**Hand-over note: servo motor for belt and coupling axes**

The customer builds handling and packaging machines. He needs a brushless AC servo motor for single axes that run all day and must know their position after a power cut. He and similar buyers would take 5,000 a year.

**Performance**
- 4.4 N m continuous in still air at up to 40 °C, without a fan; 14 N m peak; 4000 rpm
- Supply from a cabinet drive with a 300 V DC link, a thermistor input and 8 V for feedback
- Absolute position over at least 2,000 turns, with no battery
- No brake
- 600 N belt pull at the middle of the shaft end, plus a 2 kg pulley; 20,000 h bearing life at full speed

**Fixed by his machines**
- Seat 115 mm square, pilot 95 j6 and 3 mm high, four 9 mm holes on a 130 mm circle. The M8 screws go in from the motor's side.
- Plain shaft end 19 k6 × 40 with an M6 centre thread
- Power cable with a 1 3/8-18 UNEF threaded plug for eight contacts; feedback cable with an M17 plug, 12 contacts

**Room and mass**
- At most 260 mm behind the mounting face
- Within a 130 mm square about the shaft. On one side the connections may reach 130 mm from the shaft axis.
- The power plug must be able to face rearward, forward or to either side, chosen at assembly.
- At most 10 kg, since one fitter lifts it into place

**Environment**
- Coolant splash and dust: IP65 with both cables screwed on

**Cost**
- Factory cost of at most €450 at this volume. Tooling may be spread over five years.

The designer's answer:

**What the numbers ask for**

At 4000 rpm (419 rad/s), 4.4 N m is 1,840 W. The heat leaves only through the skin and the flange, so the active part must be as large as the seat allows. The mounting screws set that limit. Their centres lie 46 mm out in x and y, and they enter from behind, so the body needs a deep relief at each corner. I cut these to 37 mm from the axis planes with a 7 mm radius, which leaves 9 mm from screw centre to wall, enough for an M8 head. The relief comes within 55.2 mm of the axis. A 100 mm stator then keeps 5.2 mm of housing at the thinnest place.

With a 60 mm bore and an 80 mm stack, the shear stress in the gap is 4.4 / (2π × 0.03² × 0.08) = 9.7 kPa continuous and 31 kPa at peak. That is reasonable for a magnet rotor without a fan.

**Winding and rotor**

I choose six poles and 18 slots, one slot per pole and phase. Nine tooth-wound coils on nine slots would shorten the winding heads, but their winding factor of 0.866 needs 15 % more current for the same torque. The length limit can afford heads of about 24 mm, so the distributed winding stays.

Each phase has 48 turns of three 0.9 mm wires. I design for 0.40 N m per ampere: 11 A continuous and 35 A at peak. The copper then carries 11 / 1.91 = 5.8 A/mm². The voltage generated at full speed is 0.40 × 419 / 3 = 56 V a phase, or 137 V peak between lines, well under the 300 V link.

The slots are lined and closed with 0.35 mm PET laminate, ordered as class F. Ordinary polyester film would not do at rated output.

The rotor carries 24 samarium-cobalt arcs in four rows. Each row is turned 5° from the last, so that the four together cover one slot pitch against cogging. Ribs on the core sheets locate the magnets. At full speed a 12 g magnet pulls with 0.012 × 0.0275 × 419² = 58 N; glue and a 0.5 mm glass band hold it. The band leaves a 0.5 mm air gap. Both stacks are stamped from M400-50A, since 800,000 sheets of each kind a year pay for their dies.

**Housing: extruded, not cast**

A die-cast tube 160 mm long needs draft. At 1.5° from one end that is 4.2 mm a side, against a corner wall of 5.2 mm. An extrusion in 6063-T6 has none and gives the reliefs and side grooves for nothing. Cast iron would add about 2.5 kg to a 1.5 kg housing and break the mass limit.

The stator is shrunk in. Its 100.14 to 100.24 mm outside meets a 100 H6 bore. Heating the housing to 160 °C opens it by 23 × 10⁻⁶ × 100 × 140 = 0.32 mm, enough to drop the stack in. A dowel in a keyway sets the angle, so that the leads arrive under their opening.

The shields have pockets, ribs and hubs. A €50,000 set of dies over 25,000 motors is €2 each, less than milling those shapes from solid, so the cost aim decides for die-cast A380. Machining is left for fits, seats, joint faces and holes, and for the rear shield's collar. The cover, elbow and lid follow the same rule.

**Shaft and bearings**

The bearing centres are at 19.5 and 173.5 mm behind the face, and the belt pulls 20 mm in front of it. The front bearing carries 620 × 193.5 / 154 = 779 N, and about 790 N with its share of the rotor. A 20 mm bore would leave a 0.5 mm step behind the 19 mm shaft end, no shoulder for a pulley, so I take a 25 mm bore: a 6205. With a rating of 14 kN it lasts (14,000 / 790)³ = 5,570 million turns, or 23,000 h.

The front bearing is fixed by a screwed steel retainer and a circlip. The rear 6203 floats under a 150 N wave spring, so heat can lengthen the shaft. A greased O-ring round its outer ring stops creep.

At the root of the 19 mm end, bending is 32 × 12,400 / (π × 19³) = 18 MPa and peak torsion 10 MPa. At the circlip's groove, 15 MPa times 4 for the notch is 60 MPa, far below the 250 MPa or so that C45 stands in rotating bending. The seal's track is hardened and ground.

**Position without a battery**

I buy an optical multiturn encoder with a geared turn counter, good for 4096 turns. Developing one for 5,000 motors a year would not suit the cost aim. Its hub sits on a 1:10 taper. Bolting its case rigidly to the shield would load its small bearings with every micron of run-out, so a slotted spring plate holds it instead: stiff in rotation, soft sideways. A board on its back is to make 5 V from the drive's 8 V and store the motor data.

**Getting the cables out**

A power receptacle standing straight up would leave little of the 130 mm for its plug and the bend of the cable. An elbow lays it level, 91 mm above the axis, and the whole elbow ends at 113.5 mm. Its foot is square with screws on a 40 mm square, so it can be turned in quarter turns. The leads are crimped outside, locked into an insert and latched through an open lid, which slopes at 45° so that fingers can push the insert home. The feedback socket leans sideways, away from the power plug.

Four PTFE-insulated leads of 2.2 mm (three phases and earth) and the thermistor pair run in the elbow with a service loop. The phases and the thermistor pair rise through a silicone grommet; earth starts at a lug on the housing.

For sealing, O-rings close the shields and cover, and a lip seal closes the shaft. Flat gaskets lie under the connector parts. Elbow, lid and receptacle seat on bare metal, which fixes the gasket squeeze and also earths them.

**Putting it together**

1. Wind, lace and impregnate the stator, then shrink it into the housing.
2. Build the rotor, balance it, and press it into the front shield with its bearing.
3. Guide the rotor in on a fixture, because the magnets pull hard, and close the rear shield.
4. Press in the shaft seal. Mount the encoder, set its zero, plug it in and close the cover.
5. Fit elbow, receptacle and lid, and stick on the hot-surface sign.

In service four cover screws give access to the encoder and board. The front bearing needs the rotor drawn.

**Check against the brief**

- 4.4 N m in still air at 40 °C: to be tested. I estimate about 100 °C on the housing. That burns a hand, and without a fan a motor of this size can't be kept cool enough to touch. So a hot-surface sign sits on top, on the side where the cables are connected, and the instructions packed with each motor, still to be written, must demand a guard, open to the air, wherever people can reach it. The buyer has yet to agree to that. A plug that faces forward would hide the sign, which then goes on the side opposite the rating plate.
- 14 N m peak: 35 A by the torque constant; to be tested, including the magnets when hot.
- 4000 rpm on 300 V: met by the voltage above.
- Drive's thermistor input and 8 V supply: the first is met by the PTC. For the second, the board's circuit isn't in the model yet and must be drawn.
- Position over 2,000 turns without a battery: met, 4096.
- No brake: met; two contacts stay free.
- Belt pull, pulley and 20,000 h: fatigue life allows 23,000 h at the front bearing, which carries the most. The bearings are greased for life, and how long the grease lasts near 100 °C is to be worked out from its maker's data and tested; a high-temperature grade may be needed.
- Seat, pilot, holes and shaft end: met, with 115 mm, 95 j6 × 3, four 9 mm on 130, and 19 k6 × 40 with M6.
- Both cable plugs: thread and number of contacts are met by the receptacle and socket chosen. Pin pattern and keys must still be matched to his plugs.
- Length behind the face: met, 235 of 260 mm without the cable plugs. A rearward power plug and its cable have 62 mm left.
- Square of 130 mm: met, without the cable plugs. The rating plate's rivets reach 59.3 mm from the axis, and the receptacle turned sideways 58.3 mm, so a plug there passes 65 mm. The feedback plug, whose socket leans sideways, passes it too. The buyer must say whether plugs count; if so, the elbow and the feedback socket must change.
- Connections within 130 mm: met, 113.5 mm.
- Plug direction: met to the rear. The foot also fits the other three ways, but the run of the leads there is to be tested. The ribs inside the elbow end 8 mm above the housing, 2.2 mm clear of the earth lug's screw. Carried down to the foot, one of them would cut about 0.1 mm into the lug with the plug to one side.
- Mass: met, 8.8 of 10 kg.
- IP65: to be tested. It also depends on buying receptacle, socket and plugs as sealed pairs.
- €450: not costed, which is due before release. The castings, the extrusion and the bought encoder serve it.

These weak spots stay open:

- At the loosest fit the stator has 0.118 mm of interference. Aluminium outgrows steel by 0.0011 mm/K here, so the grip is gone near 125 °C. The thermistor, set for 150 °C in the winding, must trip first, and this needs a test. If it doesn't, it needs a lower trip point, or the stack a larger least diameter.
- The rear shield has only about 1.7 mm of metal beside each screw hole. Its spigot takes the shear.
- Play at the spigots can put the rotor about 0.05 mm off centre in its 0.5 mm gap.
- The board sits in air I estimate at 88 °C, 3 °C too hot for parts of the common 85 °C grade. I order its electronic parts in 125 °C grades. Its PicoBlade connectors are rated to 105 °C, which is enough. The encoder's own limit is still to be checked.

design.py (build123d, millimetres) builds the pieces and their assembly, and ends with product, the parts list, where each made piece names the folder of its shop programs. Its other words: bodies: what moves as one, the first standing still; joins: how the copies of a body hold; joints: a tree, each at 0 in the pose drawn; cables: drawn only; order: each copy with the way it comes from, and how far; show: about six seconds of the product at work; in_place: wound, tied or threaded where it sits; yearly: how many are made in a year; spec: the ratings, loads, sizes and flows of such a product; drives: what moves each axis; tools: tool points with their payload; tolerances: datums, sizes and fits that matter, by piece. Part 1 of 3:

FILE: design.py
"""Brushless AC servo motor: 115 flange, 4.4 N m, 4000 rpm, multiturn feedback, no brake.

Round pieces have the motor's axis as Z, counted rearward from the mounting face, and Y up.
The pieces of the power elbow have Z up, counted from the top of the housing, and Y rearward.
"""
from functools import cache
from math import asin, cos, degrees, radians, sin, sqrt, tan

from build123d import *


# Die castings and fits
STOCK, FLANGE_STOCK = 0.5, 0.25  # on machined faces
DRAFT, CORE_DRAFT = 1.5, 3
LEAD_IN = 0.5
SPIGOT_PLAY = 0.03  # the shields centre the rotor in the stator; the stator's shrink fit draws the housing's mouths in by 0.02 of this
COVER_PLAY = 0.1
TAP_DRILL = {2.5: 2.05, 3: 2.5, 4: 3.3, 5: 4.2, 6: 5}
PITCH = {2.5: 0.45, 3: 0.5, 4: 0.7, 5: 0.8, 6: 1}
CLEARANCE = {2.5: 2.9, 3: 3.4, 4: 4.5, 5: 5.5}
DRILL_POINT = 140
GASKET_T, GASKET_GAP = 1, 0.8  # as cut and as squeezed

FLANGE, FLANGE_T, FLANGE_R = 115, 10, 18
PILOT_D, PILOT_H = 95, 3
PILOT_LIMITS = (94.991, 95.013)  # j6
BOLT_CIRCLE, BOLT_HOLE = 130, 9
RECESS_D, RECESS_Z = 86, 5
HUB_D, HUB_Z = 47, 2
RIBS, RIB_W, RIB_Z = 8, 3, 2.4
TIE_X, TIE_Y = 51, 32.5  # the screws of both shields
TIE_SINK_D, TIE_SINK = 10, 5.4
TIE_SCREW_L, TIE_THREAD = 16, 14
RETAINER_R, RETAINER_ANGLES = 30, (10, 125, 280)
WEB_Z, BEARING_HUB_D, RETAINER_BOSS_D = 9, 60, 9
SPIGOT_L, SPIGOT_WALL, SPIGOT_LAND = 6, 4, 1.6
CORD, GROOVE_DEPTH, GROOVE_W = 2, 1.5, 2.7  # O-rings on the spigots
SAVER_R, FRONT_SAVER_Z, REAR_SAVER_Z = 54.5, 3.5, 172.5  # a groove under each end of the housing cores the rim out
POCKET_X, POCKET_Y, POCKET_D = 33, 51.5, 6.5  # likewise where the flange has no screw
PIN_D, PIN_L = 3, 7  # cored leads for the tap drill

# Front bearing, seal and retainer
SEAL_D, SEAL_W = 40, 7  # DIN 3760 AS 25 x 40 x 7
SEAL_BACK_D = 37  # lets the circlip in
FRONT_BEARING, FRONT_BEARING_Z = (25, 52, 15, 33.6), 12  # 6205: bore, outside, width, inner ring
FRONT_BEARING_END = FRONT_BEARING_Z + FRONT_BEARING[2]
FRONT_HUB_END = FRONT_BEARING_END - 0.15  # the retainer clamps even the narrowest bearing
SHOULDER_D, SHOULDER_RELIEF = 45, 1  # bears on the outer ring only
RETAINER_D, RETAINER_T, RETAINER_SCREW_L = 73, 3, 16
CLIP_GROOVE_D, CLIP_GROOVE_W, CLIP_T = 23.9, 1.3, 1.2  # DIN 471 25 x 1.2

# Housing
HOUSING_END = 170
FLAT_HALF, RELIEF_R = 37, 7
SIDE_GROOVES = ((27.5, 4, 4), (33.25, 3.5, 2))  # middle, width, depth
EDGE_R = 0.5
FRONT_BORE, STATOR_BORE, REAR_BORE, EXTRUDED_BORE = 101, 100, 99, 98
BORE_LEAD = (0.5, 1.5)  # radial and axial, for the O-rings
OPENING_W, OPENING_L, OPENING_R, OPENING_Z = 26, 15, 5, 149.5  # for the leads
GROMMET_T, GROMMET_SHOULDER, GROMMET_GRIP = 3, 1, 0.15
GROMMET_X, GROMMET_Y, GROMMET_HOLE = 4.5, 3, 3  # a hole for each phase, and one for the sensor's pair
EARTH_AT = (9, 129)  # x, z on the top face
PLATE_L, PLATE_W, PLATE_T, PLATE_R, PLATE_Z = 76, 40, 0.5, 1, 60
RIVET_PITCH, RIVET_D, RIVET_HEAD, RIVET_HEAD_H = 71, 2, 3.7, 1.3
RIVET_L, RIVET_HOLE, PLATE_HOLE = 4, 5, 2.2
SIGN_SIDE, SIGN_T, SIGN_R, SIGN_Z = 40, 0.2, 2, 40  # the hot-surface sign, on top in front of the elbow; opposite the rating plate if the plug faces forward

# Stator: 18 slots, six poles, one layer, three coils of 16 turns a phase, which give 0.40 N m an ampere
STACK_Z, SHEETS, SHEET_T = 59, 160, 0.5
STACK_L = SHEETS * SHEET_T
STACK_END = STACK_Z + STACK_L
STATOR_D, STATOR_LIMITS, AIR_BORE = 100.18, (100.14, 100.24), 60
# A dowel under the rating plate meets a keyway along the whole stack as this enters its seat, and leads it in at the right angle
KEY_ANGLE, KEY_W, KEY_FLOOR, KEY_Z = 180, 4.3, 48, STACK_Z + 2  # behind a tooth
KEY_PIN_D, KEY_PIN_L, KEY_PIN_HOLE, KEY_PIN_PLAY = 4, 8, 3.98, 0.3  # ISO 2338 4 m6 x 8 in a reamed hole
SLOTS, POLES, TOOTH_W = 18, 6, 5.2
SLOT_MOUTH, SLOT_TOP, SLOT_FLOOR, SLOT_R = 2.4, 31.2, 42, 1.5
SLOT_ANGLE = 360 / SLOTS
FIRST_SLOT = 90 - 3 * SLOT_ANGLE  # a leg of phase U lies under the opening
WELD_NOTCHES, WELD_NOTCH_D = 6, 3  # behind teeth
LINER_T, LINER_OUT, LINER_PLAY = 0.35, 3, 0.1
WEDGE_T, WEDGE_R, WEDGE_LEG = LINER_T, 0.7, 4  # a U that laps 3.4 inside the liner
# Each end turn has 61 mm2 or more for its 30.5 mm2 of copper, lies 3 or more from earthed metal, and is taped
HEAD_R, HEAD_PASS_R, HEAD_CHAMFER = 46.5, 42.4, 4.5
HEAD_NEAR, HEAD_FAR = (3.2, 18.2), (18.7, 23.7)  # the two tiers, from the stack's end
PHASE_GAP, TAPE_T = 0.5, 0.2
BINDING_W, BINDING_T, BINDING_R = 4, 0.3, 36.5
SENSOR_D, SENSOR_L, SENSOR_R, SENSOR_ANGLE = 3, 8, 37.3, 80

# Rotor
CORE_BORE, CORE_D, CORE_HOLE_D, CORE_HOLE_R = 25, 51.9, 4, 19.5
POLE_RIB_W, POLE_RIB_TOP, POLE_RIB_R = 4.3, 27, 0.3  # ribs between the magnets locate them within 0.1
MAGNET_R, MAGNET_T, MAGNET_ARC, MAGNET_ROWS = 26, 3, 50, 4
MAGNET_L = STACK_L / MAGNET_ROWS
STAGGER = SLOT_ANGLE / MAGNET_ROWS  # the rows are skewed by one slot against cogging
ROW_TURN = 360 / POLES + STAGGER  # each row's sheets are turned so far, which brings their next pair of holes onto the two stacking pins
BAND_T = 0.5  # leaves an air gap of 0.5
DISC_D, DISC_T = 57, 5

# Shaft: DIN 748 end 19 k6 x 40 without a key, DIN 332 centre hole D M6
END_D, END_L, END_CHAMFER, END_BLEND = 19.01, 40, 1.5, 1.6
JOURNAL_D = 25.01  # k5, and the seal's track, which is hardened and ground
COLLAR_D, SEAT_D, NECK_D, REAR_JOURNAL_D, STUB_D = 31, 25.05, 22, 17.01, 14  # the core's seat is knurled
END_LIMITS, JOURNAL_LIMITS, REAR_JOURNAL_LIMITS = (19.002, 19.015), (25.002, 25.011), (17.002, 17.01)  # k6, k5, and k5 within 0.001
TAPER_Z, TAPER_L, TAPER_D, TAPER = 187, 12, 12, 0.1  # 1:10, for the encoder
SHAFT_END = TAPER_Z + TAPER_L
RELIEF_W, RELIEF_DEPTH = 2, 0.2  # run-out for the grinding wheel and the knurl
CENTRE_D, CENTRE_THREAD = 9.6, 16
TAIL_CENTRE_D, TAIL_THREAD = 7, 12

# Rear shield
RIM_END, NECK_END, SEAM_Z = 176, 186, 191
SHIELD_NECK_D, SHIELD_COLLAR_D, SEAM_CHAMFER = 110, 114, 0.4
HEAD_NOTCH_D = 9.4
REAR_BEARING, REAR_BEARING_Z = (17, 40, 12, 24.4), 167.5  # 6203, floating
REAR_BEARING_END = REAR_BEARING_Z + REAR_BEARING[2]
REAR_SEAT_D, REAR_HUB_D, REAR_HUB_Z, REAR_HUB_END, STUB_HOLE = 40.02, 49, 166, 184.5, 18
REAR_WEB_Z, REAR_WEB_T, REAR_RIB_W, REAR_RIB_END = 171.5, 3.5, 3.6, 183
WAVE_D, WAVE_BORE, WAVE_T, WAVES, WAVE_GAP, WAVE_PRELOAD = 39, 32, 0.6, 3, 2, 0.2
REGISTER_D, DECK_Z = 101, 188.5  # the bore that centres the cover, and its floor
THIN_CORD, THIN_GROOVE_W, THIN_GROOVE_DEPTH = 1.5, 2, 1.15
FACE_GROOVE_D = 105  # for the cover's O-ring
CREEP_GROOVE_Z, CREEP_GROOVE_DEPTH, CREEP_RING_BORE = 173, 1.3, 39.5  # for a greased O-ring that keeps the floating ring from creeping round
POST_R, POST_D, POST_THREAD = 35, 7, 7  # carry the torque arm
POST_RIB_L, POST_RIB_END = 24, 186.5  # a rib braces each post against the torque

# Encoder cover
COVER_RIM_END, COVER_END = 193.5, 235
COVER_MOUTH = DECK_Z + 0.3  # spigot and screw tubes stop short, so that the cover seats on its sealing face alone
COVER_D, COVER_END_D, COVER_WALL = 101.5, 98, 2.8
COVER_SCREW_R, COVER_ANGLE = 44.5, 33
COVER_SEAT_Z, COVER_SEAT_D, TUBE_D = 230, 9.6, 10.8
COVER_SCREW_L, COVER_THREAD, COVER_BOSS_D = 50, 8.6, 8.2
TUBE_PIN_D, TUBE_PIN_L = 4, 12
FLUTE_AT, FLUTE_D, FLUTE_Z = 57.5, 20.8, 196
LUG_AT, LUG_D, LUG_END = 54, 8, 197
SOCKET_ANGLE, SOCKET_Z = COVER_ANGLE + 45, 205.5
PAD_R, PAD_W, PAD_START = 51.5, 24, 194
SOCKET_FLANGE, SOCKET_FLANGE_T, SOCKET_PITCH = 22, 2.5, 16  # M17 flange socket, 12 pins
SOCKET_THREAD, SOCKET_RIB_R, SOCKET_RIB_D = 3.6, 48, 5.5  # ribs behind the pad keep its holes blind
SOCKET_HOLE, SOCKET_NECK_D, SOCKET_KNEE, SOCKET_LEAN = 9, 10.5, 9, 55
SOCKET_D, SOCKET_SHELL = 17, (15, 30)
SOCKET_BORE, BUSH_BORE, BUSH_OUT = 7.5, 6, 5.5  # a bush lines the cover's hole
SEALING_WASHER = (4.1, 8, 1)  # DIN 7603

# Encoder, torque arm and data board
ARM_T, ARM_W, ARM_LEAF, ARM_SLOT = 0.6, 1.5, 18, 1.2  # thickness, width of a leaf, its reach from the screw, and the slot beside it
ARM_PAD, ARM_SCREW_R, ARM_BORE, ARM_CORNER = 7, 25, 20, (8, 3)
ARM_ANGLE = COVER_ANGLE - 45  # the posts stand midway between the cover's screws
ENCODER_D, ENCODER_Z, ENCODER_END, ENCODER_HUB_D = 58, 191, 219, 17
ENCODER_SCREW_Z, ENCODER_SCREW_L = 210, 20
BOARD_Z, BOARD_T, BOARD_D, BOARD_BORE = 222, 1.6, 56, 12
BOARD_SCREW_R, BOARD_SCREW_ANGLES, BOARD_HOLE = 23.5, (45, 135, 225, 315), 2.7
HEADER_R, HEADER_H, HEADER_DEPTH, HEADER_PITCH = 18.25, 3.5, 5.5, 1.25  # Molex PicoBlade 53048, entered from the board's edge
PLUG_GRIP, CONTACT_Z = 0.06, 2  # the plug's friction lock, and where its wires meet the header's pins
HARNESS_PINS, ENCODER_PINS = 12, 10  # neither plug fits the other's header

# Power elbow
ELBOW_Z = 139.5
FOOT, FOOT_R, FOOT_TOP, FOOT_CHAMFER = 51, 5.5, 6.5, 1
FOOT_PITCH, FOOT_SEAT, FOOT_SEAT_AT, FOOT_SEAT_D = 40, 5, 21.5, 12
FOOT_SCREW_L, FOOT_THREAD = 12, 8.1
# Foot, lid and receptacle are screwed home on bare metal, which earths them and sets each gasket's squeeze at a fifth (the lid's at a quarter)
FOOT_RECESS, FOOT_RECESS_CORNER, FOOT_RECESS_R, GASKET_PLAY = 48.4, 13, 6, 0.2
LID_LAND_X, LID_LAND_W, PORT_LAND_D = 16.2, 6, 6
TOWER, TOWER_CORNER, TOWER_R, TOWER_DRAFT = 43, 9, 2, 0.8
TOWER_WALL, TOWER_CORE_DRAFT = 2.8, 1.2
LID_RIB_X, LID_RIB_Y, LID_RIB_L, LID_RIB_END = 13, 2, 15, 8  # the ribs end above the earth lug and its screw, whichever way the elbow faces
LID_SEAT_Z, LID_SLOPE, LID_TOP = 32.5, 45, 55.5
KNEE_H, LEDGE_H, CREST_W, CREST_R = 23, 7.4, 29, 1.5  # heights square to the lid's seat
LID_SCREW_X, LID_SINK_D, LID_SCREW_SEAT = 17.2, 6.4, 6.5
PIP_Y, PIP_D, PIP_H = 12, 4, 0.5  # on the lid's top
LID_WALL, LID_SCREW_L, LID_THREAD = 2.8, 12, 6.5
LID_GASKET_T, LID_GAP, LID_INSET = GASKET_T, 0.75, 0.7
LID_GASKET_INSET = 1.3  # the gasket lies on milled metal alone, clear of the lid's cast edge
SPOUT_W, SPOUT_TOP, SPOUT_BORE = 31, 50, 27
SPOUT_RIB_W, SPOUT_RIB_TOP = 9, 53
PORT, PORT_R, PORT_Y, PORT_END, PORT_Z = 40, 4, 24, 32, 33.5
PORT_BORE, PORT_DEPTH, PORT_THREAD = 30, 5, 6

# Power receptacle: the thread (1 3/8-18 UNEF) and hole pitch of MIL-DTL-5015 shell size 22, in a flange of its maker's own
RECEPTACLE_T, RECEPTACLE_PITCH = 7, 31.75
SHELL_D, SHELL_L = 34.9, 25.5
SHELL_BORE, PIN_R, PIN_TAIL, PIN_TIP = 30, 7.5, 7, 21
# The leads' crimp contacts lock in a keyed insert, which is pushed through the open lid into the shell and latches there
INSERT_D, INSERT_BACK, INSERT_END, INSERT_PLAY, INSERT_KEY = 24, 13, 12, 0.1, (2.4, 1.1)
LATCH_W, LATCH_T, LATCH_ROOT, LATCH_SLIT, LATCH_ANGLE = 4, 1, -10, 0.7, 45
BARB_Z, BARB_L, BARB_H = 2, 3, 0.55

BASE = (Align.CENTER, Align.CENTER, Align.MIN)
HANG = (Align.CENTER, Align.CENTER, Align.MAX)


def slope(angle):
    return tan(radians(angle))


def polar(radius, angle):
    return radius * cos(radians(angle)), radius * sin(radians(angle))


def turned(corners, angle):
    c, s = polar(1, angle)
    return [(x * c - y * s, x * s + y * c, *rest) for x, y, *rest in corners]


def grid(x, y):
    return [(x, y), (-x, y), (-x, -y), (x, -y)]


def outline(corners, plane=Plane.XY):
    """A closed outline; a third number rounds that corner."""
    with BuildSketch(plane) as sketch:
        Polygon(*[corner[:2] for corner in corners], align=None)
        for radius in sorted({corner[2] for corner in corners if len(corner) == 3}):
            places = [Vector(corner[:2]) for corner in corners if corner[2:] == (radius,)]
            fillet([v for v in sketch.vertices() if any((Vector(v) - place).length < 1e-6 for place in places)], radius)
    return sketch.sketch


def mirrored(corners):
    """The corners of an outline that is symmetric about its second axis, from those of its right half."""
    return corners + [(-x, *rest) for x, *rest in corners[::-1]]


def flipped(corners):
    """The same for an outline that is symmetric about its first axis, from its upper half."""
    return [(x, -y, *rest) for x, y, *rest in corners[::-1]] + corners


def half_section(corners):
    """The section of a round piece, from (radius, z) corners."""
    return outline(corners, Plane.XZ)


def drafted(places, d, start, end, draft):
    """Round bosses or pins along Z, d across at start; they narrow toward end, or widen if the draft is negative."""
    with BuildPart() as pins:
        with Locations([Pos(x, y, start) if end > start else forward(x, y, start) for x, y in places]):
            Cone(d / 2, d / 2 - abs(end - start) * slope(draft), abs(end - start), align=BASE)
    return pins.part


def drill_depth(size, thread):
    return round(thread + 1.6 * PITCH[size], 1)


def drilled(d, depth):
    """The bottom corners of the half section of a blind hole that runs down from z = 0."""
    return [(d / 2, -depth), (0, -depth - d / 2 / slope(DRILL_POINT / 2))]


@cache
def tapped(size, thread):
    """A blind tapped hole that runs down from z = 0."""
    core = TAP_DRILL[size]
    with BuildPart() as hole:
        revolve(half_section([(0, 0), (size / 2, 0), (size / 2, -thread), (core / 2, -thread), *drilled(core, drill_depth(size, thread))]), Axis.Z)
    return hole.part


def forward(x, y, z):
    """The place of a hole or screw that is entered from the shaft end."""
    return Pos(x, y, z) * Rot(180, 0, 0)


def on_top(x, z):
    """A place on the housing's top face, with Z pointing out of it."""
    return Pos(x, FLANGE / 2, z) * Rot(-90, 0, 0)


TIES = grid(TIE_X, TIE_Y)
RETAINER_HOLES = [polar(RETAINER_R, angle) for angle in RETAINER_ANGLES]
COVER_ANGLES = [COVER_ANGLE + 90 * k for k in range(4)]
COVER_HOLES = [polar(COVER_SCREW_R, angle) for angle in COVER_ANGLES]
POSTS = [polar(POST_R, ARM_ANGLE + turn) for turn in (0, 180)]
ARM_HOLES = [polar(ARM_SCREW_R, ARM_ANGLE + turn) for turn in (90, 270)]
BOARD_HOLES = [polar(BOARD_SCREW_R, angle) for angle in BOARD_SCREW_ANGLES]
FOOT_HOLES = grid(FOOT_PITCH / 2, FOOT_PITCH / 2)
PORT_HOLES = grid(RECEPTACLE_PITCH / 2, RECEPTACLE_PITCH / 2)
SOCKET_HOLES = grid(SOCKET_PITCH / 2, SOCKET_PITCH / 2)
LID_HOLES = [(LID_SCREW_X, 0), (-LID_SCREW_X, 0)]
RIVET_HOLES = [(RIVET_PITCH / 2, 0), (-RIVET_PITCH / 2, 0)]
PLATE_FACE = Location(Plane((-FLANGE / 2, 0, PLATE_Z), x_dir=(0, 0, 1), z_dir=(-1, 0, 0)))
KEY_FACE = Rot(0, 0, KEY_ANGLE - 90) * on_top(0, KEY_Z)
PAD_FACE = Rot(0, 0, SOCKET_ANGLE - 90) * Pos(0, PAD_R, SOCKET_Z) * Rot(-90, 0, 0)
LID_FACE = Pos(0, 0, LID_SEAT_Z) * Rot(LID_SLOPE, 0, 0)
PORT_FACE = Pos(0, PORT_END, PORT_Z) * Rot(-90, 0, 0)


# ---------------------------------------------------------------- shields, housing and cover

def spigot(bore, root, way):
    """The turned outline of a spigot with its O-ring groove, from its root to its tip."""
    r = (bore - SPIGOT_PLAY) / 2
    floor, near, far = bore / 2 - GROOVE_DEPTH, root + way * SPIGOT_LAND, root + way * (SPIGOT_LAND + GROOVE_W)
    tip = root + way * SPIGOT_L
    return [(r, root), (r, near), (floor, near), (floor, far), (r, far), (r, tip - way * LEAD_IN), (r - LEAD_IN, tip)]


FRONT_SPIGOT = spigot(FRONT_BORE, FLANGE_T, 1)
REAR_SPIGOT = spigot(REAR_BORE, HOUSING_END, -1)
PILOT = [(PILOT_D / 2 - LEAD_IN, -PILOT_H), (PILOT_D / 2, -PILOT_H + LEAD_IN), (PILOT_D / 2, 0)]
SEAL_SEAT = [(SEAL_D / 2 + LEAD_IN, HUB_Z), (SEAL_D / 2, HUB_Z + LEAD_IN), (SEAL_D / 2, HUB_Z + SEAL_W), (SEAL_BACK_D / 2, HUB_Z + SEAL_W)]
FRONT_SEAT = [(FRONT_BEARING[1] / 2 + LEAD_IN, FRONT_HUB_END), (FRONT_BEARING[1] / 2, FRONT_HUB_END - LEAD_IN), (FRONT_BEARING[1] / 2, FRONT_BEARING_Z),
              (SHOULDER_D / 2, FRONT_BEARING_Z), (SHOULDER_D / 2, FRONT_BEARING_Z - SHOULDER_RELIEF), (SEAL_BACK_D / 2, FRONT_BEARING_Z - SHOULDER_RELIEF)]
REAR_SEAT = [(REAR_SEAT_D / 2 + LEAD_IN, REAR_HUB_Z), (REAR_SEAT_D / 2, REAR_HUB_Z + LEAD_IN), (REAR_SEAT_D / 2, REAR_BEARING_END + WAVE_GAP), (STUB_HOLE / 2, REAR_BEARING_END + WAVE_GAP)]
COLLAR = [(SHIELD_COLLAR_D / 2 - SEAM_CHAMFER, SEAM_Z), (SHIELD_COLLAR_D / 2, SEAM_Z - SEAM_CHAMFER), (SHIELD_COLLAR_D / 2, NECK_END)]
REGISTER = [(REGISTER_D / 2 + LEAD_IN, SEAM_Z), (REGISTER_D / 2, SEAM_Z - LEAD_IN), (REGISTER_D / 2, DECK_Z)]
COVER_SPIGOT = [((REGISTER_D - COVER_PLAY) / 2 - LEAD_IN, COVER_MOUTH), ((REGISTER_D - COVER_PLAY) / 2, COVER_MOUTH + LEAD_IN), ((REGISTER_D - COVER_PLAY) / 2, SEAM_Z)]
CREEP_GROOVE_D = REAR_BEARING[1] + 2 * CREEP_GROOVE_DEPTH
HOUSING_BORE = [(FRONT_BORE / 2 + BORE_LEAD[0], FLANGE_T), (FRONT_BORE / 2, FLANGE_T + BORE_LEAD[1]), (FRONT_BORE / 2, STACK_Z - 2 * BORE_LEAD[1]),
                (STATOR_BORE / 2, STACK_Z - BORE_LEAD[1]), (STATOR_BORE / 2, STACK_END), (REAR_BORE / 2, STACK_END),
                (REAR_BORE / 2, HOUSING_END - BORE_LEAD[1]), (REAR_BORE / 2 + BORE_LEAD[0], HOUSING_END)]
FRONT_CORES_MEET = FRONT_BEARING_Z - 2


def front_pins():
    """What the die cores from the mounting side: the counterbores, and leads for the retainer's holes."""
    return (drafted(TIES, TIE_SINK_D - 2 * STOCK, -FLANGE_STOCK, TIE_SINK - STOCK, CORE_DRAFT),
            drafted(RETAINER_HOLES, PIN_D, RECESS_Z, RECESS_Z + PIN_L, 2))


@cache
def front_shield_casting():
    front, back, hub_end = -FLANGE_STOCK, FLANGE_T + FLANGE_STOCK, FRONT_HUB_END + STOCK
    pilot, pilot_end, recess = PILOT_D / 2 + STOCK, -PILOT_H - STOCK, RECESS_D / 2
    ring, ring_end, hub = FRONT_BORE / 2 + STOCK, FLANGE_T + SPIGOT_L + STOCK, BEARING_HUB_D / 2
    inside = FRONT_BORE / 2 - SPIGOT_WALL
    seal, seat, throat = SEAL_D / 2 - STOCK, FRONT_BEARING[1] / 2 - STOCK, SEAL_BACK_D / 2 - STOCK
    with BuildPart() as casting:
        with BuildSketch(Plane.XY.offset(front)):
            RectangleRounded(FLANGE, FLANGE, FLANGE_R)
        extrude(amount=back - front, taper=1)
        Cylinder(pilot, 2 * hub_end, mode=Mode.SUBTRACT)
        # pilot ring, web, hubs and spigot
        revolve(half_section([
            (0, HUB_Z), (HUB_D / 2, HUB_Z, 0.5), (HUB_D / 2 + 0.3, RECESS_Z, 1), (recess - 0.5, RECESS_Z, 1.2), (recess, pilot_end), (pilot, pilot_end), (pilot + 0.1, front),
            (ring + 0.2, front), (ring + 0.2, back), (ring, ring_end), (inside, ring_end), (inside - 0.4, WEB_Z, 1.5), (hub + 0.8, WEB_Z, 1.5), (hub, hub_end), (0, hub_end)]), Axis.Z)
        # ribs in the recess
        with BuildSketch(Plane.XY.offset(RECESS_Z)):
            with PolarLocations((HUB_D + RECESS_D) / 4, RIBS):
                Rectangle((RECESS_D - HUB_D) / 2 + 2, RIB_W)
        ribs = extrude(amount=RIB_Z - RECESS_Z, taper=8, mode=Mode.PRIVATE)
        add([rib.fillet(0.8, rib.edges().group_by(Axis.Z)[0]) for rib in ribs.solids()])
        # bosses for the retainer's screws
        add(drafted(RETAINER_HOLES, RETAINER_BOSS_D, hub_end, WEB_Z, -DRAFT))
        # cored: seats, the groove and pockets that keep the flange thin, and the holes
        revolve(half_section([(ring + 0.2, back), (ring + 0.6, FRONT_SAVER_Z, 0.8), (SAVER_R - 0.4, FRONT_SAVER_Z, 0.8), (SAVER_R, back)]), Axis.Z, mode=Mode.SUBTRACT)
        add(drafted(grid(POCKET_X, POCKET_Y), POCKET_D, back, FRONT_SAVER_Z, CORE_DRAFT), mode=Mode.SUBTRACT)
        add(list(front_pins()), mode=Mode.SUBTRACT)
        revolve(half_section([
            (0, HUB_Z), (seal, HUB_Z), (seal - 0.3, HUB_Z + SEAL_W - STOCK), (throat, HUB_Z + SEAL_W - STOCK), (throat - 0.1, FRONT_CORES_MEET),
            (throat, FRONT_BEARING_Z + STOCK), (seat - 0.5, FRONT_BEARING_Z + STOCK), (seat, hub_end), (0, hub_end)]), Axis.Z, mode=Mode.SUBTRACT)
        with Locations((0, 0, front)), PolarLocations(BOLT_CIRCLE / 2, 4, 45):
            Cone(BOLT_HOLE / 2 - 1, BOLT_HOLE / 2 - STOCK, back - front, align=BASE, mode=Mode.SUBTRACT)
    return casting.part


def make_front_shield():
    with BuildPart() as shield:
        add(front_shield_casting())
        # turned: pilot and mounting face, spigot and hub, seal and bearing seats
        revolve(half_section([(HUB_D / 2, -2 * PILOT_H), (HUB_D / 2, -PILOT_H), *PILOT, (FLANGE, 0), (FLANGE, -2 * PILOT_H)]), Axis.Z, mode=Mode.SUBTRACT)
        revolve(half_section([(FLANGE, FLANGE_T), *FRONT_SPIGOT, (RECESS_D / 2, FLANGE_T + SPIGOT_L), (RECESS_D / 2, FRONT_HUB_END), *FRONT_SEAT, *SEAL_SEAT[::-1],
                              (0, HUB_Z), (0, STACK_Z), (FLANGE, STACK_Z)]), Axis.Z, mode=Mode.SUBTRACT)
        with Locations(forward(0, 0, 0)):
            with PolarLocations(BOLT_CIRCLE / 2, 4, 45):
                Hole(BOLT_HOLE / 2)
            with Locations(TIES):
                CounterBoreHole(CLEARANCE[5] / 2, TIE_SINK_D / 2, TIE_SINK)
        with Locations(RETAINER_HOLES):
            Hole(4 / 2)  # M4
    return shield.part


def body_corners(grooves=()):
    """The body's outline: four flats with their grooves, and a relief for the mounting bolt at each corner."""
    half = FLANGE / 2
    side = [(half, -FLAT_HALF, EDGE_R)]
    for middle, width, depth in sorted((way * m, w, d) for m, w, d in grooves for way in (-1, 1)):
        low, high = middle - width / 2, middle + width / 2
        side += [(half, low, EDGE_R), (half - depth, low, EDGE_R), (half - depth, high, EDGE_R), (half, high, EDGE_R)]
    side += [(half, FLAT_HALF, EDGE_R), (FLAT_HALF, FLAT_HALF, RELIEF_R)]
    return [(x * c - y * s, x * s + y * c, r) for c, s in ((1, 0), (0, 1), (-1, 0), (0, -1)) for x, y, r in side]


def opening(margin):
    return OPENING_W + 2 * margin, OPENING_L + 2 * margin, OPENING_R + margin


def make_lead_grommet():
    with BuildPart() as grommet:
        with BuildSketch():
            RectangleRounded(*opening(GROMMET_SHOULDER + GROMMET_GRIP))
            with Locations(grid(GROMMET_X, GROMMET_Y)):
                Circle(GROMMET_HOLE / 2, mode=Mode.SUBTRACT)
        extrude(amount=GROMMET_T)
    return grommet.part


def make_housing():
    with BuildPart() as housing:
        extrude(outline(body_corners(SIDE_GROOVES), Plane.XY.offset(FLANGE_T)), amount=HOUSING_END - FLANGE_T)
        revolve(half_section([(0, FLANGE_T), *HOUSING_BORE, (0, HOUSING_END)]), Axis.Z, mode=Mode.SUBTRACT)
        with Locations([forward(x, y, FLANGE_T) for x, y in TIES] + [Pos(x, y, HOUSING_END) for x, y in TIES]):
            add(tapped(5, TIE_THREAD), mode=Mode.SUBTRACT)
        # lead opening with the grommet's seat, the dowel's hole, earth point and the elbow's holes
        for margin, depth in ((0, FLANGE / 4), (GROMMET_SHOULDER, GROMMET_T)):
            with BuildSketch(Plane(on_top(0, OPENING_Z))):
                RectangleRounded(*opening(margin))
            extrude(amount=-depth, mode=Mode.SUBTRACT)
        with Locations(KEY_FACE):
            Hole(KEY_PIN_HOLE / 2, FLANGE / 4)
        with Locations(on_top(*EARTH_AT)):
            Hole(4 / 2, FLANGE / 4)  # M4
        with Locations(on_top(0, ELBOW_Z)), Locations(FOOT_HOLES):
            add(tapped(4, FOOT_THREAD), mode=Mode.SUBTRACT)
        rivet_hole = revolve(half_section([(0, 0), (RIVET_D / 2, 0), *drilled(RIVET_D, RIVET_HOLE)]), Axis.Z, mode=Mode.PRIVATE)
        with Locations(PLATE_FACE), Locations(RIVET_HOLES):
            add(rivet_hole, mode=Mode.SUBTRACT)
    return housing.part


@cache
def rear_shield_casting():
    front, back, ring_end = HOUSING_END - STOCK, RIM_END + STOCK, HOUSING_END - SPIGOT_L - STOCK
    ring, inside, hub = REAR_BORE / 2 + STOCK, REAR_BORE / 2 - SPIGOT_WALL, REAR_HUB_D / 2
    collar, room = SHIELD_COLLAR_D / 2 + STOCK, REGISTER_D / 2 - STOCK
    floor, deck, top = REAR_WEB_Z + REAR_WEB_T, DECK_Z + STOCK, SEAM_Z + STOCK
    seat, seat_end, hole = REAR_SEAT_D / 2 - STOCK, REAR_BEARING_END + WAVE_GAP - STOCK, STUB_HOLE / 2
    with BuildPart() as casting:
        extrude(outline(body_corners(), Plane.XY.offset(back)), amount=front - back, taper=1)
        with Locations((0, 0, front)):
            Cylinder(ring, back - front, align=BASE, mode=Mode.SUBTRACT)
        # spigot, web, hub and collar
        revolve(half_section([
            (seat, REAR_HUB_Z - STOCK), (hub, REAR_HUB_Z - STOCK), (hub + 0.3, REAR_WEB_Z, 1.5), (inside - 0.5, REAR_WEB_Z, 1.5), (inside, ring_end), (ring, ring_end),
            (ring + 0.2, front), (ring + 0.2, back), (collar + 0.3, back), (collar, top), (room, top),
            (room - 0.7, floor, 1.5), (hub + 0.6, floor, 1.5), (hub, REAR_HUB_END, 1.5), (hole + 0.2, REAR_HUB_END), (hole, seat_end), (seat - 0.6, seat_end)]), Axis.Z)
        revolve(half_section([(ring + 0.2, front), (ring + 0.6, REAR_SAVER_Z, 0.8), (SAVER_R - 1, REAR_SAVER_Z, 0.8), (SAVER_R - 0.6, front)]), Axis.Z, mode=Mode.SUBTRACT)
        # bosses for the cover's screws, tied to the collar and the hub by ribs
        add(drafted(COVER_HOLES, COVER_BOSS_D, deck, floor, -DRAFT))
        with BuildSketch(Plane.XY.offset(floor)):
            with PolarLocations(room - 2, 4, COVER_ANGLE):
                Rectangle(7, REAR_RIB_W + 1)
        extrude(amount=deck - floor, taper=DRAFT)
        with BuildSketch(Plane.XY.offset(floor)):
            with PolarLocations((hub + COVER_SCREW_R) / 2 - 1, 4, COVER_ANGLE):
                Rectangle(COVER_SCREW_R - hub + 1, REAR_RIB_W)
        extrude(amount=REAR_RIB_END - floor, taper=CORE_DRAFT)
        add(drafted(COVER_HOLES, PIN_D, deck, deck - PIN_L, 2), mode=Mode.SUBTRACT)
        # posts for the torque arm
        add(drafted(POSTS, POST_D, deck, floor, -DRAFT))
        with BuildSketch(Plane.XY.offset(floor)):
            with PolarLocations(POST_R, 2, ARM_ANGLE):
                RectangleRounded(REAR_RIB_W, POST_RIB_L, 1.5)
        extrude(amount=POST_RIB_END - floor, taper=DRAFT)
        # notches that let the screw heads past the collar
        add(drafted(TIES, HEAD_NOTCH_D, back, top, -1), mode=Mode.SUBTRACT)
    return casting.part


def make_rear_shield():
    tip, clear = HOUSING_END - SPIGOT_L, REAR_HUB_D / 2 + 4
    with BuildPart() as shield:
        add(rear_shield_casting())
        # turned: spigot and bearing seat, then register, collar, neck and O-ring groove
        revolve(half_section([(FLANGE, HOUSING_END), *REAR_SPIGOT, (clear, tip), (clear, REAR_HUB_Z), *REAR_SEAT, (0, REAR_SEAT[-1][1]), (0, STACK_END), (FLANGE, STACK_END)]), Axis.Z, mode=Mode.SUBTRACT)
        with Locations((0, 0, CREEP_GROOVE_Z)):
            Cylinder(CREEP_GROOVE_D / 2, THIN_GROOVE_W, align=BASE, mode=Mode.SUBTRACT)
        revolve(half_section([(0, DECK_Z), *REGISTER[::-1], *COLLAR, (SHIELD_NECK_D / 2, NECK_END), (SHIELD_NECK_D / 2, RIM_END), (FLANGE, RIM_END), (FLANGE, COVER_END), (0, COVER_END)]),
                Axis.Z, mode=Mode.SUBTRACT)
        with BuildSketch(Plane.XY.offset(SEAM_Z)):
            Circle(FACE_GROOVE_D / 2 + THIN_GROOVE_W)
            Circle(FACE_GROOVE_D / 2, mode=Mode.SUBTRACT)
        extrude(amount=-THIN_GROOVE_DEPTH, mode=Mode.SUBTRACT)
        with Locations((0, 0, RIM_END)), Locations(TIES):
            Hole(CLEARANCE[5] / 2, RIM_END - HOUSING_END)
        with Locations((0, 0, DECK_Z)), Locations(COVER_HOLES):
            add(tapped(4, COVER_THREAD), mode=Mode.SUBTRACT)
        with Locations((0, 0, DECK_Z)), Locations(POSTS):
            add(tapped(3, POST_THREAD), mode=Mode.SUBTRACT)
    return shield.part


@cache
def cover_casting():
    face, mouth, rim, cup, cup_end = SEAM_Z - STOCK, COVER_MOUTH - STOCK, SHIELD_COLLAR_D / 2, COVER_D / 2, COVER_END_D / 2
    ring, wall = REGISTER_D / 2 + STOCK, COVER_WALL
    flutes = [polar(FLUTE_AT, angle) for angle in COVER_ANGLES]
    ribs = [polar(SOCKET_RIB_R, SOCKET_ANGLE + side * degrees(asin(SOCKET_PITCH / 2 / SOCKET_RIB_R))) for side in (1, -1)]
    with BuildPart() as room:
        revolve(half_section([(0, mouth), (cup - wall + 0.2, mouth), (cup_end - wall, COVER_END - wall, 1.5), (0, COVER_END - wall)]), Axis.Z)
        # the wall follows the flutes, the screw tubes, the seats of the heads and the ribs behind the pad
        for places, d, start in ((flutes, FLUTE_D + 2 * wall, mouth), (COVER_HOLES, TUBE_D - 2, mouth), (COVER_HOLES, COVER_SEAT_D + 2 * wall - 1, COVER_SEAT_Z - wall),
                                 (ribs, SOCKET_RIB_D, mouth)):
            add(drafted(places, d, start, COVER_END, -DRAFT), mode=Mode.SUBTRACT)
    with BuildPart() as casting:
        revolve(half_section([(0, mouth), (ring, mouth), (ring + 0.1, face), (rim, face), (rim - 0.1, COVER_RIM_END, 0.8), (cup, COVER_RIM_END, 1), (cup_end, COVER_END, 1.5), (0, COVER_END)]), Axis.Z)
        # four flutes, each with a screw tube along its middle and a lug on the rim
        add(drafted(flutes, FLUTE_D, FLUTE_Z, COVER_END, -DRAFT), mode=Mode.SUBTRACT)
        add(drafted(COVER_HOLES, TUBE_D, FLUTE_Z, COVER_SEAT_Z, DRAFT))
        add(drafted(COVER_HOLES, COVER_SEAT_D, COVER_SEAT_Z, COVER_END, -CORE_DRAFT), mode=Mode.SUBTRACT)
        add(drafted([polar(LUG_AT, angle) for angle in COVER_ANGLES], LUG_D, face, LUG_END, 2 * CORE_DRAFT))
        # pad for the feedback socket
        with BuildSketch(Plane.XY.offset(COVER_RIM_END)):
            with PolarLocations(PAD_R + 2 * STOCK - 5, 1, SOCKET_ANGLE):
                RectangleRounded(10, PAD_W + 1, 1.5)
        extrude(amount=SOCKET_Z + PAD_W / 2 - COVER_RIM_END, taper=DRAFT)
        add(room.part, mode=Mode.SUBTRACT)
        # cored leads at both ends of the screw tubes
        add([drafted(COVER_HOLES, TUBE_PIN_D, start, start + way * TUBE_PIN_L, DRAFT) for start, way in ((mouth, 1), (COVER_SEAT_Z, -1))], mode=Mode.SUBTRACT)
    return casting.part


def make_encoder_cover():
    with BuildPart() as cover:
        add(cover_casting())
        revolve(half_section([(0, NECK_END), (FLANGE, NECK_END), (FLANGE, SEAM_Z), *COVER_SPIGOT[::-1], (0, COVER_MOUTH)]), Axis.Z, mode=Mode.SUBTRACT)
        with Locations((0, 0, COVER_SEAT_Z)), Locations(COVER_HOLES):
            Hole(CLEARANCE[4] / 2, COVER_SEAT_Z - DECK_Z)
        with Locations(PAD_FACE):
            with Locations((0, SOCKET_Z - PAD_START - PAD_W)):
                Box(2 * PAD_W, 2 * PAD_W, 5, align=BASE, mode=Mode.SUBTRACT)
            Hole(SOCKET_HOLE / 2, 8)
            with Locations(SOCKET_HOLES):
                add(tapped(2.5, SOCKET_THREAD), mode=Mode.SUBTRACT)
    return cover.part


# ---------------------------------------------------------------- power elbow

def octagon(across, corner, radius, stretch=1):
    a, b = across / 2, across / 2 - corner
    return [(x, y * stretch, radius) for x, y in ((a, -b), (a, b), (b, a), (-b, a), (-a, b), (-a, -b), (-b, -a), (b, -a))]


@cache
def tower():
    """The eight-sided column that the elbow is cut from."""
    with BuildPart() as tube:
        extrude(outline(octagon(TOWER, TOWER_CORNER, TOWER_R), Plane.XY.offset(FOOT_TOP)), amount=LID_TOP - FOOT_TOP, taper=TOWER_DRAFT)
    return tube.part


FOOT_OPENING = octagon(TOWER - 2 * TOWER_WALL, TOWER_CORNER - 1.6, 2)
PORT_SEAT = PORT_FACE * Pos(0, 0, GASKET_GAP)  # the top of the four lands
PORT_BACK = Plane((0, PORT_Y, FOOT_TOP), x_dir=(1, 0, 0), z_dir=(0, 1, -slope(0.6)))  # where the die's slide begins


def foot_recess(inset):
    return octagon(FOOT_RECESS - 2 * inset, FOOT_RECESS_CORNER - inset * (2 - sqrt(2)), FOOT_RECESS_R - inset)


@cache
def elbow_cores():
    """What the core leaves free from below, and the slide from the rear."""
    with BuildPart() as upright:
        extrude(outline(FOOT_OPENING, Plane.XY.offset(GASKET_GAP - STOCK)), amount=LID_TOP, taper=TOWER_CORE_DRAFT)
        with BuildSketch(Plane.XY.offset(LID_TOP)):  # ribs for the lid's screws
            with Locations((LID_RIB_X + 5, LID_RIB_Y), (-LID_RIB_X - 5, LID_RIB_Y)):
                RectangleRounded(10, LID_RIB_L, 2)
        extrude(amount=LID_RIB_END - LID_TOP, taper=TOWER_CORE_DRAFT, mode=Mode.SUBTRACT)
        split(bisect_by=Plane(LID_FACE).offset(STOCK), keep=Keep.BOTTOM)
        with BuildSketch(Plane.XY.offset(GASKET_GAP - STOCK)):  # a bay under the spout
            with Locations((0, PORT_Y - TOWER_WALL - 5)):
                RectangleRounded(SPOUT_W - 2 * TOWER_WALL, 10, 3)
        extrude(amount=PORT_Z, taper=TOWER_CORE_DRAFT)
        extrude(outline(foot_recess(STOCK), Plane.XY.offset(-STOCK)), amount=GASKET_GAP, taper=2 * CORE_DRAFT)
    with BuildPart() as level:
        for d, depth in ((SPOUT_BORE, PORT_END - LID_RIB_Y - LID_RIB_L / 2), (PORT_BORE, PORT_DEPTH)):
            with BuildSketch(Plane(PORT_FACE).offset(STOCK)):
                Circle(d / 2)
            extrude(amount=-depth, taper=CORE_DRAFT)
    return upright.part, level.part


@cache
def elbow_casting():
    sole = -STOCK
    with BuildPart() as port:
        with BuildSketch(Plane(PORT_FACE).offset(PORT_Y - PORT_END)):
            RectangleRounded(PORT, PORT, PORT_R)
        extrude(amount=PORT_END + STOCK - PORT_Y, taper=DRAFT)
        split(bisect_by=PORT_BACK, keep=Keep.TOP)
        add(PORT_FACE * drafted(PORT_HOLES, PORT_LAND_D + 2 * STOCK, STOCK, GASKET_GAP + STOCK, 2 * CORE_DRAFT))
    with BuildPart() as spout:
        with BuildSketch(Plane.XY.offset(FOOT_TOP)):
            with Locations((0, PORT_Y)):
                Rectangle(SPOUT_W, 20)
        extrude(amount=SPOUT_TOP - FOOT_TOP, taper=TOWER_DRAFT)
        with BuildSketch(Plane.XY.offset(SPOUT_TOP)):  # a rib from the lid's seat to the port
            with Locations((0, PORT_Y)):
                Rectangle(SPOUT_RIB_W, 12)
        extrude(amount=SPOUT_RIB_TOP - SPOUT_TOP, taper=CORE_DRAFT)
        split(bisect_by=PORT_BACK, keep=Keep.BOTTOM)
    with BuildPart() as casting:
        with BuildSketch(Plane.XY.offset(sole)):
            RectangleRounded(FOOT, FOOT, FOOT_R)
        extrude(amount=FOOT_TOP - sole, taper=DRAFT)
        chamfer(casting.edges().group_by(Axis.Z)[-1], FOOT_CHAMFER)
        add(drafted(grid(FOOT_SEAT_AT, FOOT_SEAT_AT), FOOT_SEAT_D, FOOT_SEAT, FOOT_TOP + 1, -CORE_DRAFT), mode=Mode.SUBTRACT)
        add([tower(), spout.part])
        split(bisect_by=Plane(LID_FACE).offset(STOCK), keep=Keep.BOTTOM)
        add(port.part)
        add(list(elbow_cores()), mode=Mode.SUBTRACT)
    return casting.part


def make_elbow():
    with BuildPart() as elbow:
        add(elbow_casting())
        # milled: the sole with its gasket's recess, the port round its four lands, and the lid's seat
        split(bisect_by=Plane.XY, keep=Keep.TOP)
        extrude(outline(foot_recess(0)), amount=GASKET_GAP, mode=Mode.SUBTRACT)
        split(bisect_by=Plane(PORT_FACE), keep=Keep.BOTTOM)
        with Locations(PORT_FACE), Locations(PORT_HOLES):
            Cylinder(PORT_LAND_D / 2, GASKET_GAP, align=BASE)
        with Locations(LID_FACE):
            Box(2 * TOWER, 2 * TOWER, 2 * STOCK, align=BASE, mode=Mode.SUBTRACT)
            with Locations(LID_HOLES):
                add(tapped(3, LID_THREAD), mode=Mode.SUBTRACT)
        with Locations(PORT_SEAT), Locations(PORT_HOLES):
            add(tapped(3, PORT_THREAD), mode=Mode.SUBTRACT)
        with Locations((0, 0, FOOT_SEAT)), Locations(FOOT_HOLES):
            Hole(CLEARANCE[4] / 2, FOOT_SEAT)
    return elbow.part


@cache
def lid_casting():
    """Z is square to the lid's seat, and Y runs up its slope."""
    half, front, eaves = TOWER / 2, TOWER / 2 - TOWER_CORNER, LID_TOP - TOWER_CORNER + 1
    with BuildPart() as skin:
        extrude(outline(mirrored([(front, -half), (half, -front), (half, TOWER)]), Plane.XY.offset(FOOT_TOP)), amount=LID_TOP, taper=TOWER_DRAFT)
        extrude(outline(mirrored([(half, 0), (half, eaves), (front + 1, LID_TOP)]), Plane.XZ), amount=TOWER, both=True, mode=Mode.INTERSECT)
    with BuildPart() as casting:
        tail, back, wide = (half - LID_INSET) * sqrt(2), front - LID_INSET / 2, 2 * TOWER_CORNER
        extrude(outline(mirrored([(back + wide, -TOWER), (back + wide, tail - wide * sqrt(2)), (back, tail)]), Plane.XY.offset(-FLANGE_STOCK)), amount=KNEE_H + FLANGE_STOCK, taper=DRAFT)
        add(LID_FACE.inverse() * skin.part, mode=Mode.INTERSECT)
        fillet(casting.edges().filter_by(lambda edge: edge.center().Z > KNEE_H - 0.01 or edge.length > 15 and edge.center().Z > 1), CREST_R)
        # a ledge for the screw on each side of the crest
        extrude(outline(mirrored([(TOWER, -1), (TOWER, LEDGE_H), (CREST_W / 2, LEDGE_H), (CREST_W / 2 - 1.2, KNEE_H + 0.1, CREST_R)]), Plane.XZ), amount=TOWER, both=True, mode=Mode.INTERSECT)
        with Locations((0, 0, LID_SCREW_SEAT)), Locations(LID_HOLES):
            Cone(LID_SINK_D / 2, LID_SINK_D / 2 + 0.3, KNEE_H, align=BASE, mode=Mode.SUBTRACT)
        with Locations(LID_FACE.inverse() * Pos(0, PIP_Y, LID_TOP)):
            Cone(PIP_D / 2, PIP_D / 2 - 1.5 * PIP_H, PIP_H, align=BASE)
        # the room for the leads
        reach, crest = (half - 0.5 - LID_WALL) * sqrt(2), KNEE_H - LID_WALL
        room = extrude(outline(mirrored([(reach + 1, -1), (reach - crest, crest, 2)]), Plane.YZ), amount=CREST_W, both=True, mode=Mode.PRIVATE)
        with BuildSketch(Plane.XY.offset(-1)):
            Rectangle(CREST_W - 2 * LID_WALL, 2 * TOWER)
        add(room & extrude(amount=KNEE_H, taper=CORE_DRAFT, mode=Mode.PRIVATE), mode=Mode.SUBTRACT)
    return casting.part


def make_elbow_lid():
    with BuildPart() as lid:
        add(lid_casting())
        # milled: a land at each screw, and the gasket's face round them
        split(bisect_by=Plane.XY, keep=Keep.TOP)
        with BuildSketch():
            Rectangle(2 * TOWER, 2 * TOWER)
            with PolarLocations(LID_LAND_X, 2):
                Rectangle(TOWER / 2, LID_LAND_W, align=(Align.MIN, Align.CENTER), mode=Mode.SUBTRACT)
        extrude(amount=LID_GAP, mode=Mode.SUBTRACT)
        with Locations(LID_HOLES):
            Hole(CLEARANCE[3] / 2)
    return lid.part


FOOT_GASKET_OUTLINE = foot_recess(GASKET_PLAY)
LID_GASKET_SIDE = octagon(TOWER - 2 * LID_GASKET_INSET, TOWER_CORNER - LID_GASKET_INSET / 2, TOWER_R, sqrt(2))[1:3]
LID_GASKET_NOTCH = [(LID_SCREW_X - CLEARANCE[3] / 2, LID_LAND_W / 2 + 0.3, 1.5), (TOWER / 2 - LID_GASKET_INSET, LID_LAND_W / 2 + 0.3, 0.5)]
LID_GASKET_OUTLINE = mirrored(flipped(LID_GASKET_NOTCH + LID_GASKET_SIDE))

LID_GASKET_OPENING = [(x, y, 2) for x, y in ((12, -23), (12, 23), (-12, 23), (-12, -23))]
LAND_ROOM = PORT_LAND_D / 2 + GASKET_PLAY
LAND_NOTCH = flipped([(RECEPTACLE_PITCH / sqrt(2) - LAND_ROOM, LAND_ROOM, PORT_LAND_D / 2), ((PORT - 2 * GASKET_PLAY) / sqrt(2) - LAND_ROOM, LAND_ROOM, 0.5)])
RECEPTACLE_GASKET_OUTLINE = [corner for k in range(4) for corner in turned(LAND_NOTCH, 45 + 90 * k)]  # a notch at each corner takes a land
SOCKET_GASKET = (SOCKET_FLANGE, 2.5, SOCKET_HOLE, SOCKET_HOLES, CLEARANCE[2.5])


def make_foot_gasket():
    with BuildPart() as gasket:
        with BuildSketch():
            add(outline(FOOT_GASKET_OUTLINE))
            add(outline(FOOT_OPENING), mode=Mode.SUBTRACT)
        extrude(amount=GASKET_T)
    return gasket.part


def make_lid_gasket():
    with BuildPart() as gasket:
        with BuildSketch():
            add(outline(LID_GASKET_OUTLINE))
            add(outline(LID_GASKET_OPENING), mode=Mode.SUBTRACT)
        extrude(amount=LID_GASKET_T)
    return gasket.part


def make_receptacle_gasket():
    with BuildPart() as gasket:
        with BuildSketch():
            add(outline(RECEPTACLE_GASKET_OUTLINE))
            Circle(PORT_BORE / 2, mode=Mode.SUBTRACT)
        extrude(amount=GASKET_T)
    return gasket.part


def make_socket_gasket():
    side, radius, bore, holes, hole_d = SOCKET_GASKET
    with BuildPart() as gasket:
        with BuildSketch():
            RectangleRounded(side, side, radius)
            Circle(bore / 2, mode=Mode.SUBTRACT)
            with Locations(holes):
                Circle(hole_d / 2, mode=Mode.SUBTRACT)
        extrude(amount=GASKET_T)
    return gasket.part


def make_rating_plate():
    with BuildPart() as plate:
        with BuildSketch():
            RectangleRounded(PLATE_L, PLATE_W, PLATE_R)
            with Locations(RIVET_HOLES):
                Circle(PLATE_HOLE / 2, mode=Mode.SUBTRACT)
        extrude(amount=PLATE_T)
    return plate.part


def make_warning_sign():
    half, rise = SIGN_SIDE / 2, SIGN_SIDE * sqrt(3) / 4
    with BuildPart() as sign:
        extrude(outline([(-half, -rise, SIGN_R), (half, -rise, SIGN_R), (0, rise, SIGN_R)]), amount=SIGN_T)
    return sign.part


# ---------------------------------------------------------------- stator

def slot_half(u, inset=0):
    """Half the width of a slot, or of what lies inset in it, at the distance u from the axis."""
    return u * slope(SLOT_ANGLE / 2) - (TOOTH_W / 2 + inset) / cos(radians(SLOT_ANGLE / 2))


def slot_room(top, inset):
    floor = SLOT_FLOOR - inset
    return [(top, -slot_half(top, inset)), (floor, -slot_half(floor, inset), SLOT_R - inset), (floor, slot_half(floor, inset), SLOT_R - inset), (top, slot_half(top, inset))]


SLOT = [(AIR_BORE / 2 - 1, -SLOT_MOUTH / 2), (SLOT_TOP, -SLOT_MOUTH / 2), *slot_room(SLOT_TOP, 0), (SLOT_TOP, SLOT_MOUTH / 2), (AIR_BORE / 2 - 1, SLOT_MOUTH / 2)]
SLOT_ANGLES = [FIRST_SLOT + k * SLOT_ANGLE for k in range(SLOTS)]
FIRST_NOTCH = FIRST_SLOT - SLOT_ANGLE / 2
COIL_TOP = SLOT_TOP + WEDGE_T
COIL_SPAN = 360 / POLES
WEDGE_END = SLOT_TOP + WEDGE_LEG
KEYWAY = turned(flipped([(KEY_FLOOR, KEY_W / 2, 0.3), (STATOR_D / 2 + 0.5, KEY_W / 2)]), KEY_ANGLE)


def make_stator_lamination():
    with BuildPart() as lamination:
        with BuildSketch():
            Circle(STATOR_D / 2)
            Circle(AIR_BORE / 2, mode=Mode.SUBTRACT)
            with PolarLocations(0, SLOTS, FIRST_SLOT):
                add(outline(SLOT), mode=Mode.SUBTRACT)
            with PolarLocations(STATOR_D / 2, WELD_NOTCHES, FIRST_NOTCH):
                Circle(WELD_NOTCH_D / 2, mode=Mode.SUBTRACT)
            add(outline(KEYWAY), mode=Mode.SUBTRACT)
        extrude(amount=SHEET_T)
    return lamination.part


def make_stator_pin():
    with BuildPart() as pin:
        Cylinder(KEY_PIN_D / 2, KEY_PIN_L, align=BASE)
        chamfer(pin.edges().filter_by(GeomType.CIRCLE), 0.4)
    return pin.part


def make_slot_liner():
    with BuildPart() as liner:
        with BuildSketch(Plane.XY.offset(-LINER_OUT)):
            add(outline(slot_room(SLOT_TOP + LINER_PLAY, 0)))
            add(outline(slot_room(SLOT_TOP, LINER_T)), mode=Mode.SUBTRACT)
        extrude(amount=STACK_L + 2 * LINER_OUT)
    return liner.part


def wedge_side(inset):
    """A corner and the end of a leg, on the wedge's outside (0) or inside (its thickness)."""
    return [(SLOT_TOP + inset, slot_half(SLOT_TOP + inset, LINER_T + inset), WEDGE_R - inset), (WEDGE_END, slot_half(WEDGE_END, LINER_T + inset))]


def make_slot_wedge():
    with BuildPart() as wedge:
        with BuildSketch(Plane.XY.offset(-LINER_OUT)):
            add(outline(flipped(wedge_side(0))))
            add(outline(flipped(wedge_side(WEDGE_T))), mode=Mode.SUBTRACT)
        extrude(amount=STACK_L + 2 * LINER_OUT)
    return wedge.part


def between_teeth(start, end, margin):
    """The outline between two lines, each given by the angle of a tooth and its offset from that tooth's middle."""
    (a, before), (b, after), near = start, end, AIR_BORE / 3
    return turned([(near, before - margin), (FLANGE, before - margin)], a) + turned([(FLANGE, after + margin), (near, after + margin)], b)


@cache
def end_turn(margin):
    """One end of a coil, which laps its neighbours like a basket: from its first side it rises to the far tier, crosses the coil before it, drops to the near tier,
    and passes outside the coil after it into its second side."""
    teeth = [k * SLOT_ANGLE - (COIL_SPAN + SLOT_ANGLE) / 2 for k in range(5)]
    side = TOOTH_W / 2 + LINER_T
    drop, both = side - PHASE_GAP, (HEAD_NEAR[0], HEAD_FAR[1])
    runs = [((teeth[0], side), (teeth[1], -side), COIL_TOP, HEAD_PASS_R - PHASE_GAP, both),
            ((teeth[0], side), (teeth[2], drop), COIL_TOP, HEAD_R, HEAD_FAR),
            ((teeth[2], -drop), (teeth[2], drop), COIL_TOP, HEAD_R, both),
            ((teeth[2], -drop), (teeth[4], -side), HEAD_PASS_R, HEAD_R, HEAD_NEAR),
            ((teeth[3], side), (teeth[4], -side), COIL_TOP, HEAD_R, HEAD_NEAR)]
    with BuildPart() as turn:
        for start, end, inside, outside, (low, high) in runs:
            with BuildSketch(Plane.XY.offset(low - margin)):
                Circle(outside + margin)
                Circle(inside - margin, mode=Mode.SUBTRACT)
                add(outline(between_teeth(start, end, margin)), mode=Mode.INTERSECT)
            extrude(amount=high - low + 2 * margin)
        corner = HEAD_R + HEAD_FAR[1] - HEAD_CHAMFER + margin * sqrt(2)
        revolve(half_section([(corner, 0), (corner, corner), (0, corner)]), Axis.Z, mode=Mode.SUBTRACT)
    return turn.part


COIL_ENDS = [Rot(180, 0, 0), Pos(0, 0, STACK_L)]


@cache
def coil_sides():
    """What wedge and liner leave free of two slots."""
    section = flipped([*wedge_side(WEDGE_T), (WEDGE_END, slot_half(WEDGE_END, LINER_T)), slot_room(COIL_TOP, LINER_T)[2]])
    with BuildPart() as sides:
        with BuildSketch(Plane.XY.offset(-HEAD_NEAR[0])):
            with PolarLocations(0, 2, -COIL_SPAN / 2, 2 * COIL_SPAN):
                add(outline(section))
        extrude(amount=STACK_L + 2 * HEAD_NEAR[0])
    return sides.part


def coil():
    """The bundle of one coil, 16 turns of three 0.9 wires; all nine are alike."""
    with BuildPart() as bundle:
        add(coil_sides())
        with Locations(COIL_ENDS):
            add(end_turn(0))
    return bundle.part


def make_coil_u():
    return coil()


def make_coil_v():
    return coil()


def make_coil_w():
    return coil()


def make_phase_tape():
    """It is wound round a whole end turn, down to the liners, and parts it from the other phases and from the frame."""
    with BuildPart() as tape:
        add(end_turn(TAPE_T))
        add([end_turn(0), Pos(0, 0, -STACK_L) * coil_sides()], mode=Mode.SUBTRACT)
    return tape.part


def ring(bore, d, width):
    with BuildPart() as plain:
        Cylinder(d / 2, width, align=BASE)
        Hole(bore / 2)
    return plain.part


def binding(room):
    """A loop round the whole head at each tooth, and a run along its end that joins them; room is what lies on the head."""
    top = HEAD_FAR[1] + TAPE_T + room

    def section(t):
        inside, outside, low, corner = COIL_TOP - TAPE_T - t, HEAD_R + TAPE_T + t, HEAD_NEAR[0] - TAPE_T - t, HEAD_R + HEAD_FAR[1] - HEAD_CHAMFER + (TAPE_T + t) * sqrt(2)
        return half_section([(inside, low), (outside, low), (outside, corner - outside), (corner - top - t, top + t), (inside, top + t)])

    arc = degrees(BINDING_W / BINDING_R)
    with BuildPart() as loop:
        revolve(section(BINDING_T) - section(0), Axis.Z, arc)
    with BuildPart() as lacing:
        with PolarLocations(0, SLOTS, FIRST_NOTCH - arc / 2):
            add(loop.part)
        with Locations((0, 0, top)):
            add(ring(2 * BINDING_R - BINDING_W, 2 * BINDING_R + BINDING_W, BINDING_T))
    return lacing.part


def make_head_binding():
    return binding(0)


def make_lead_binding():
    return binding(SENSOR_D)


def make_temperature_sensor():
    with BuildPart() as sensor:
        Box(SENSOR_D, SENSOR_L, SENSOR_D, align=HANG)
        fillet(sensor.edges().group_by(Axis.Z)[0], 1)
    return sensor.part


# ---------------------------------------------------------------- rotor

DISC_Z, SEAT_END = STACK_Z - DISC_T, STACK_END + DISC_T + 1
CLIP_Z = FRONT_BEARING_Z - CLIP_GROOVE_W
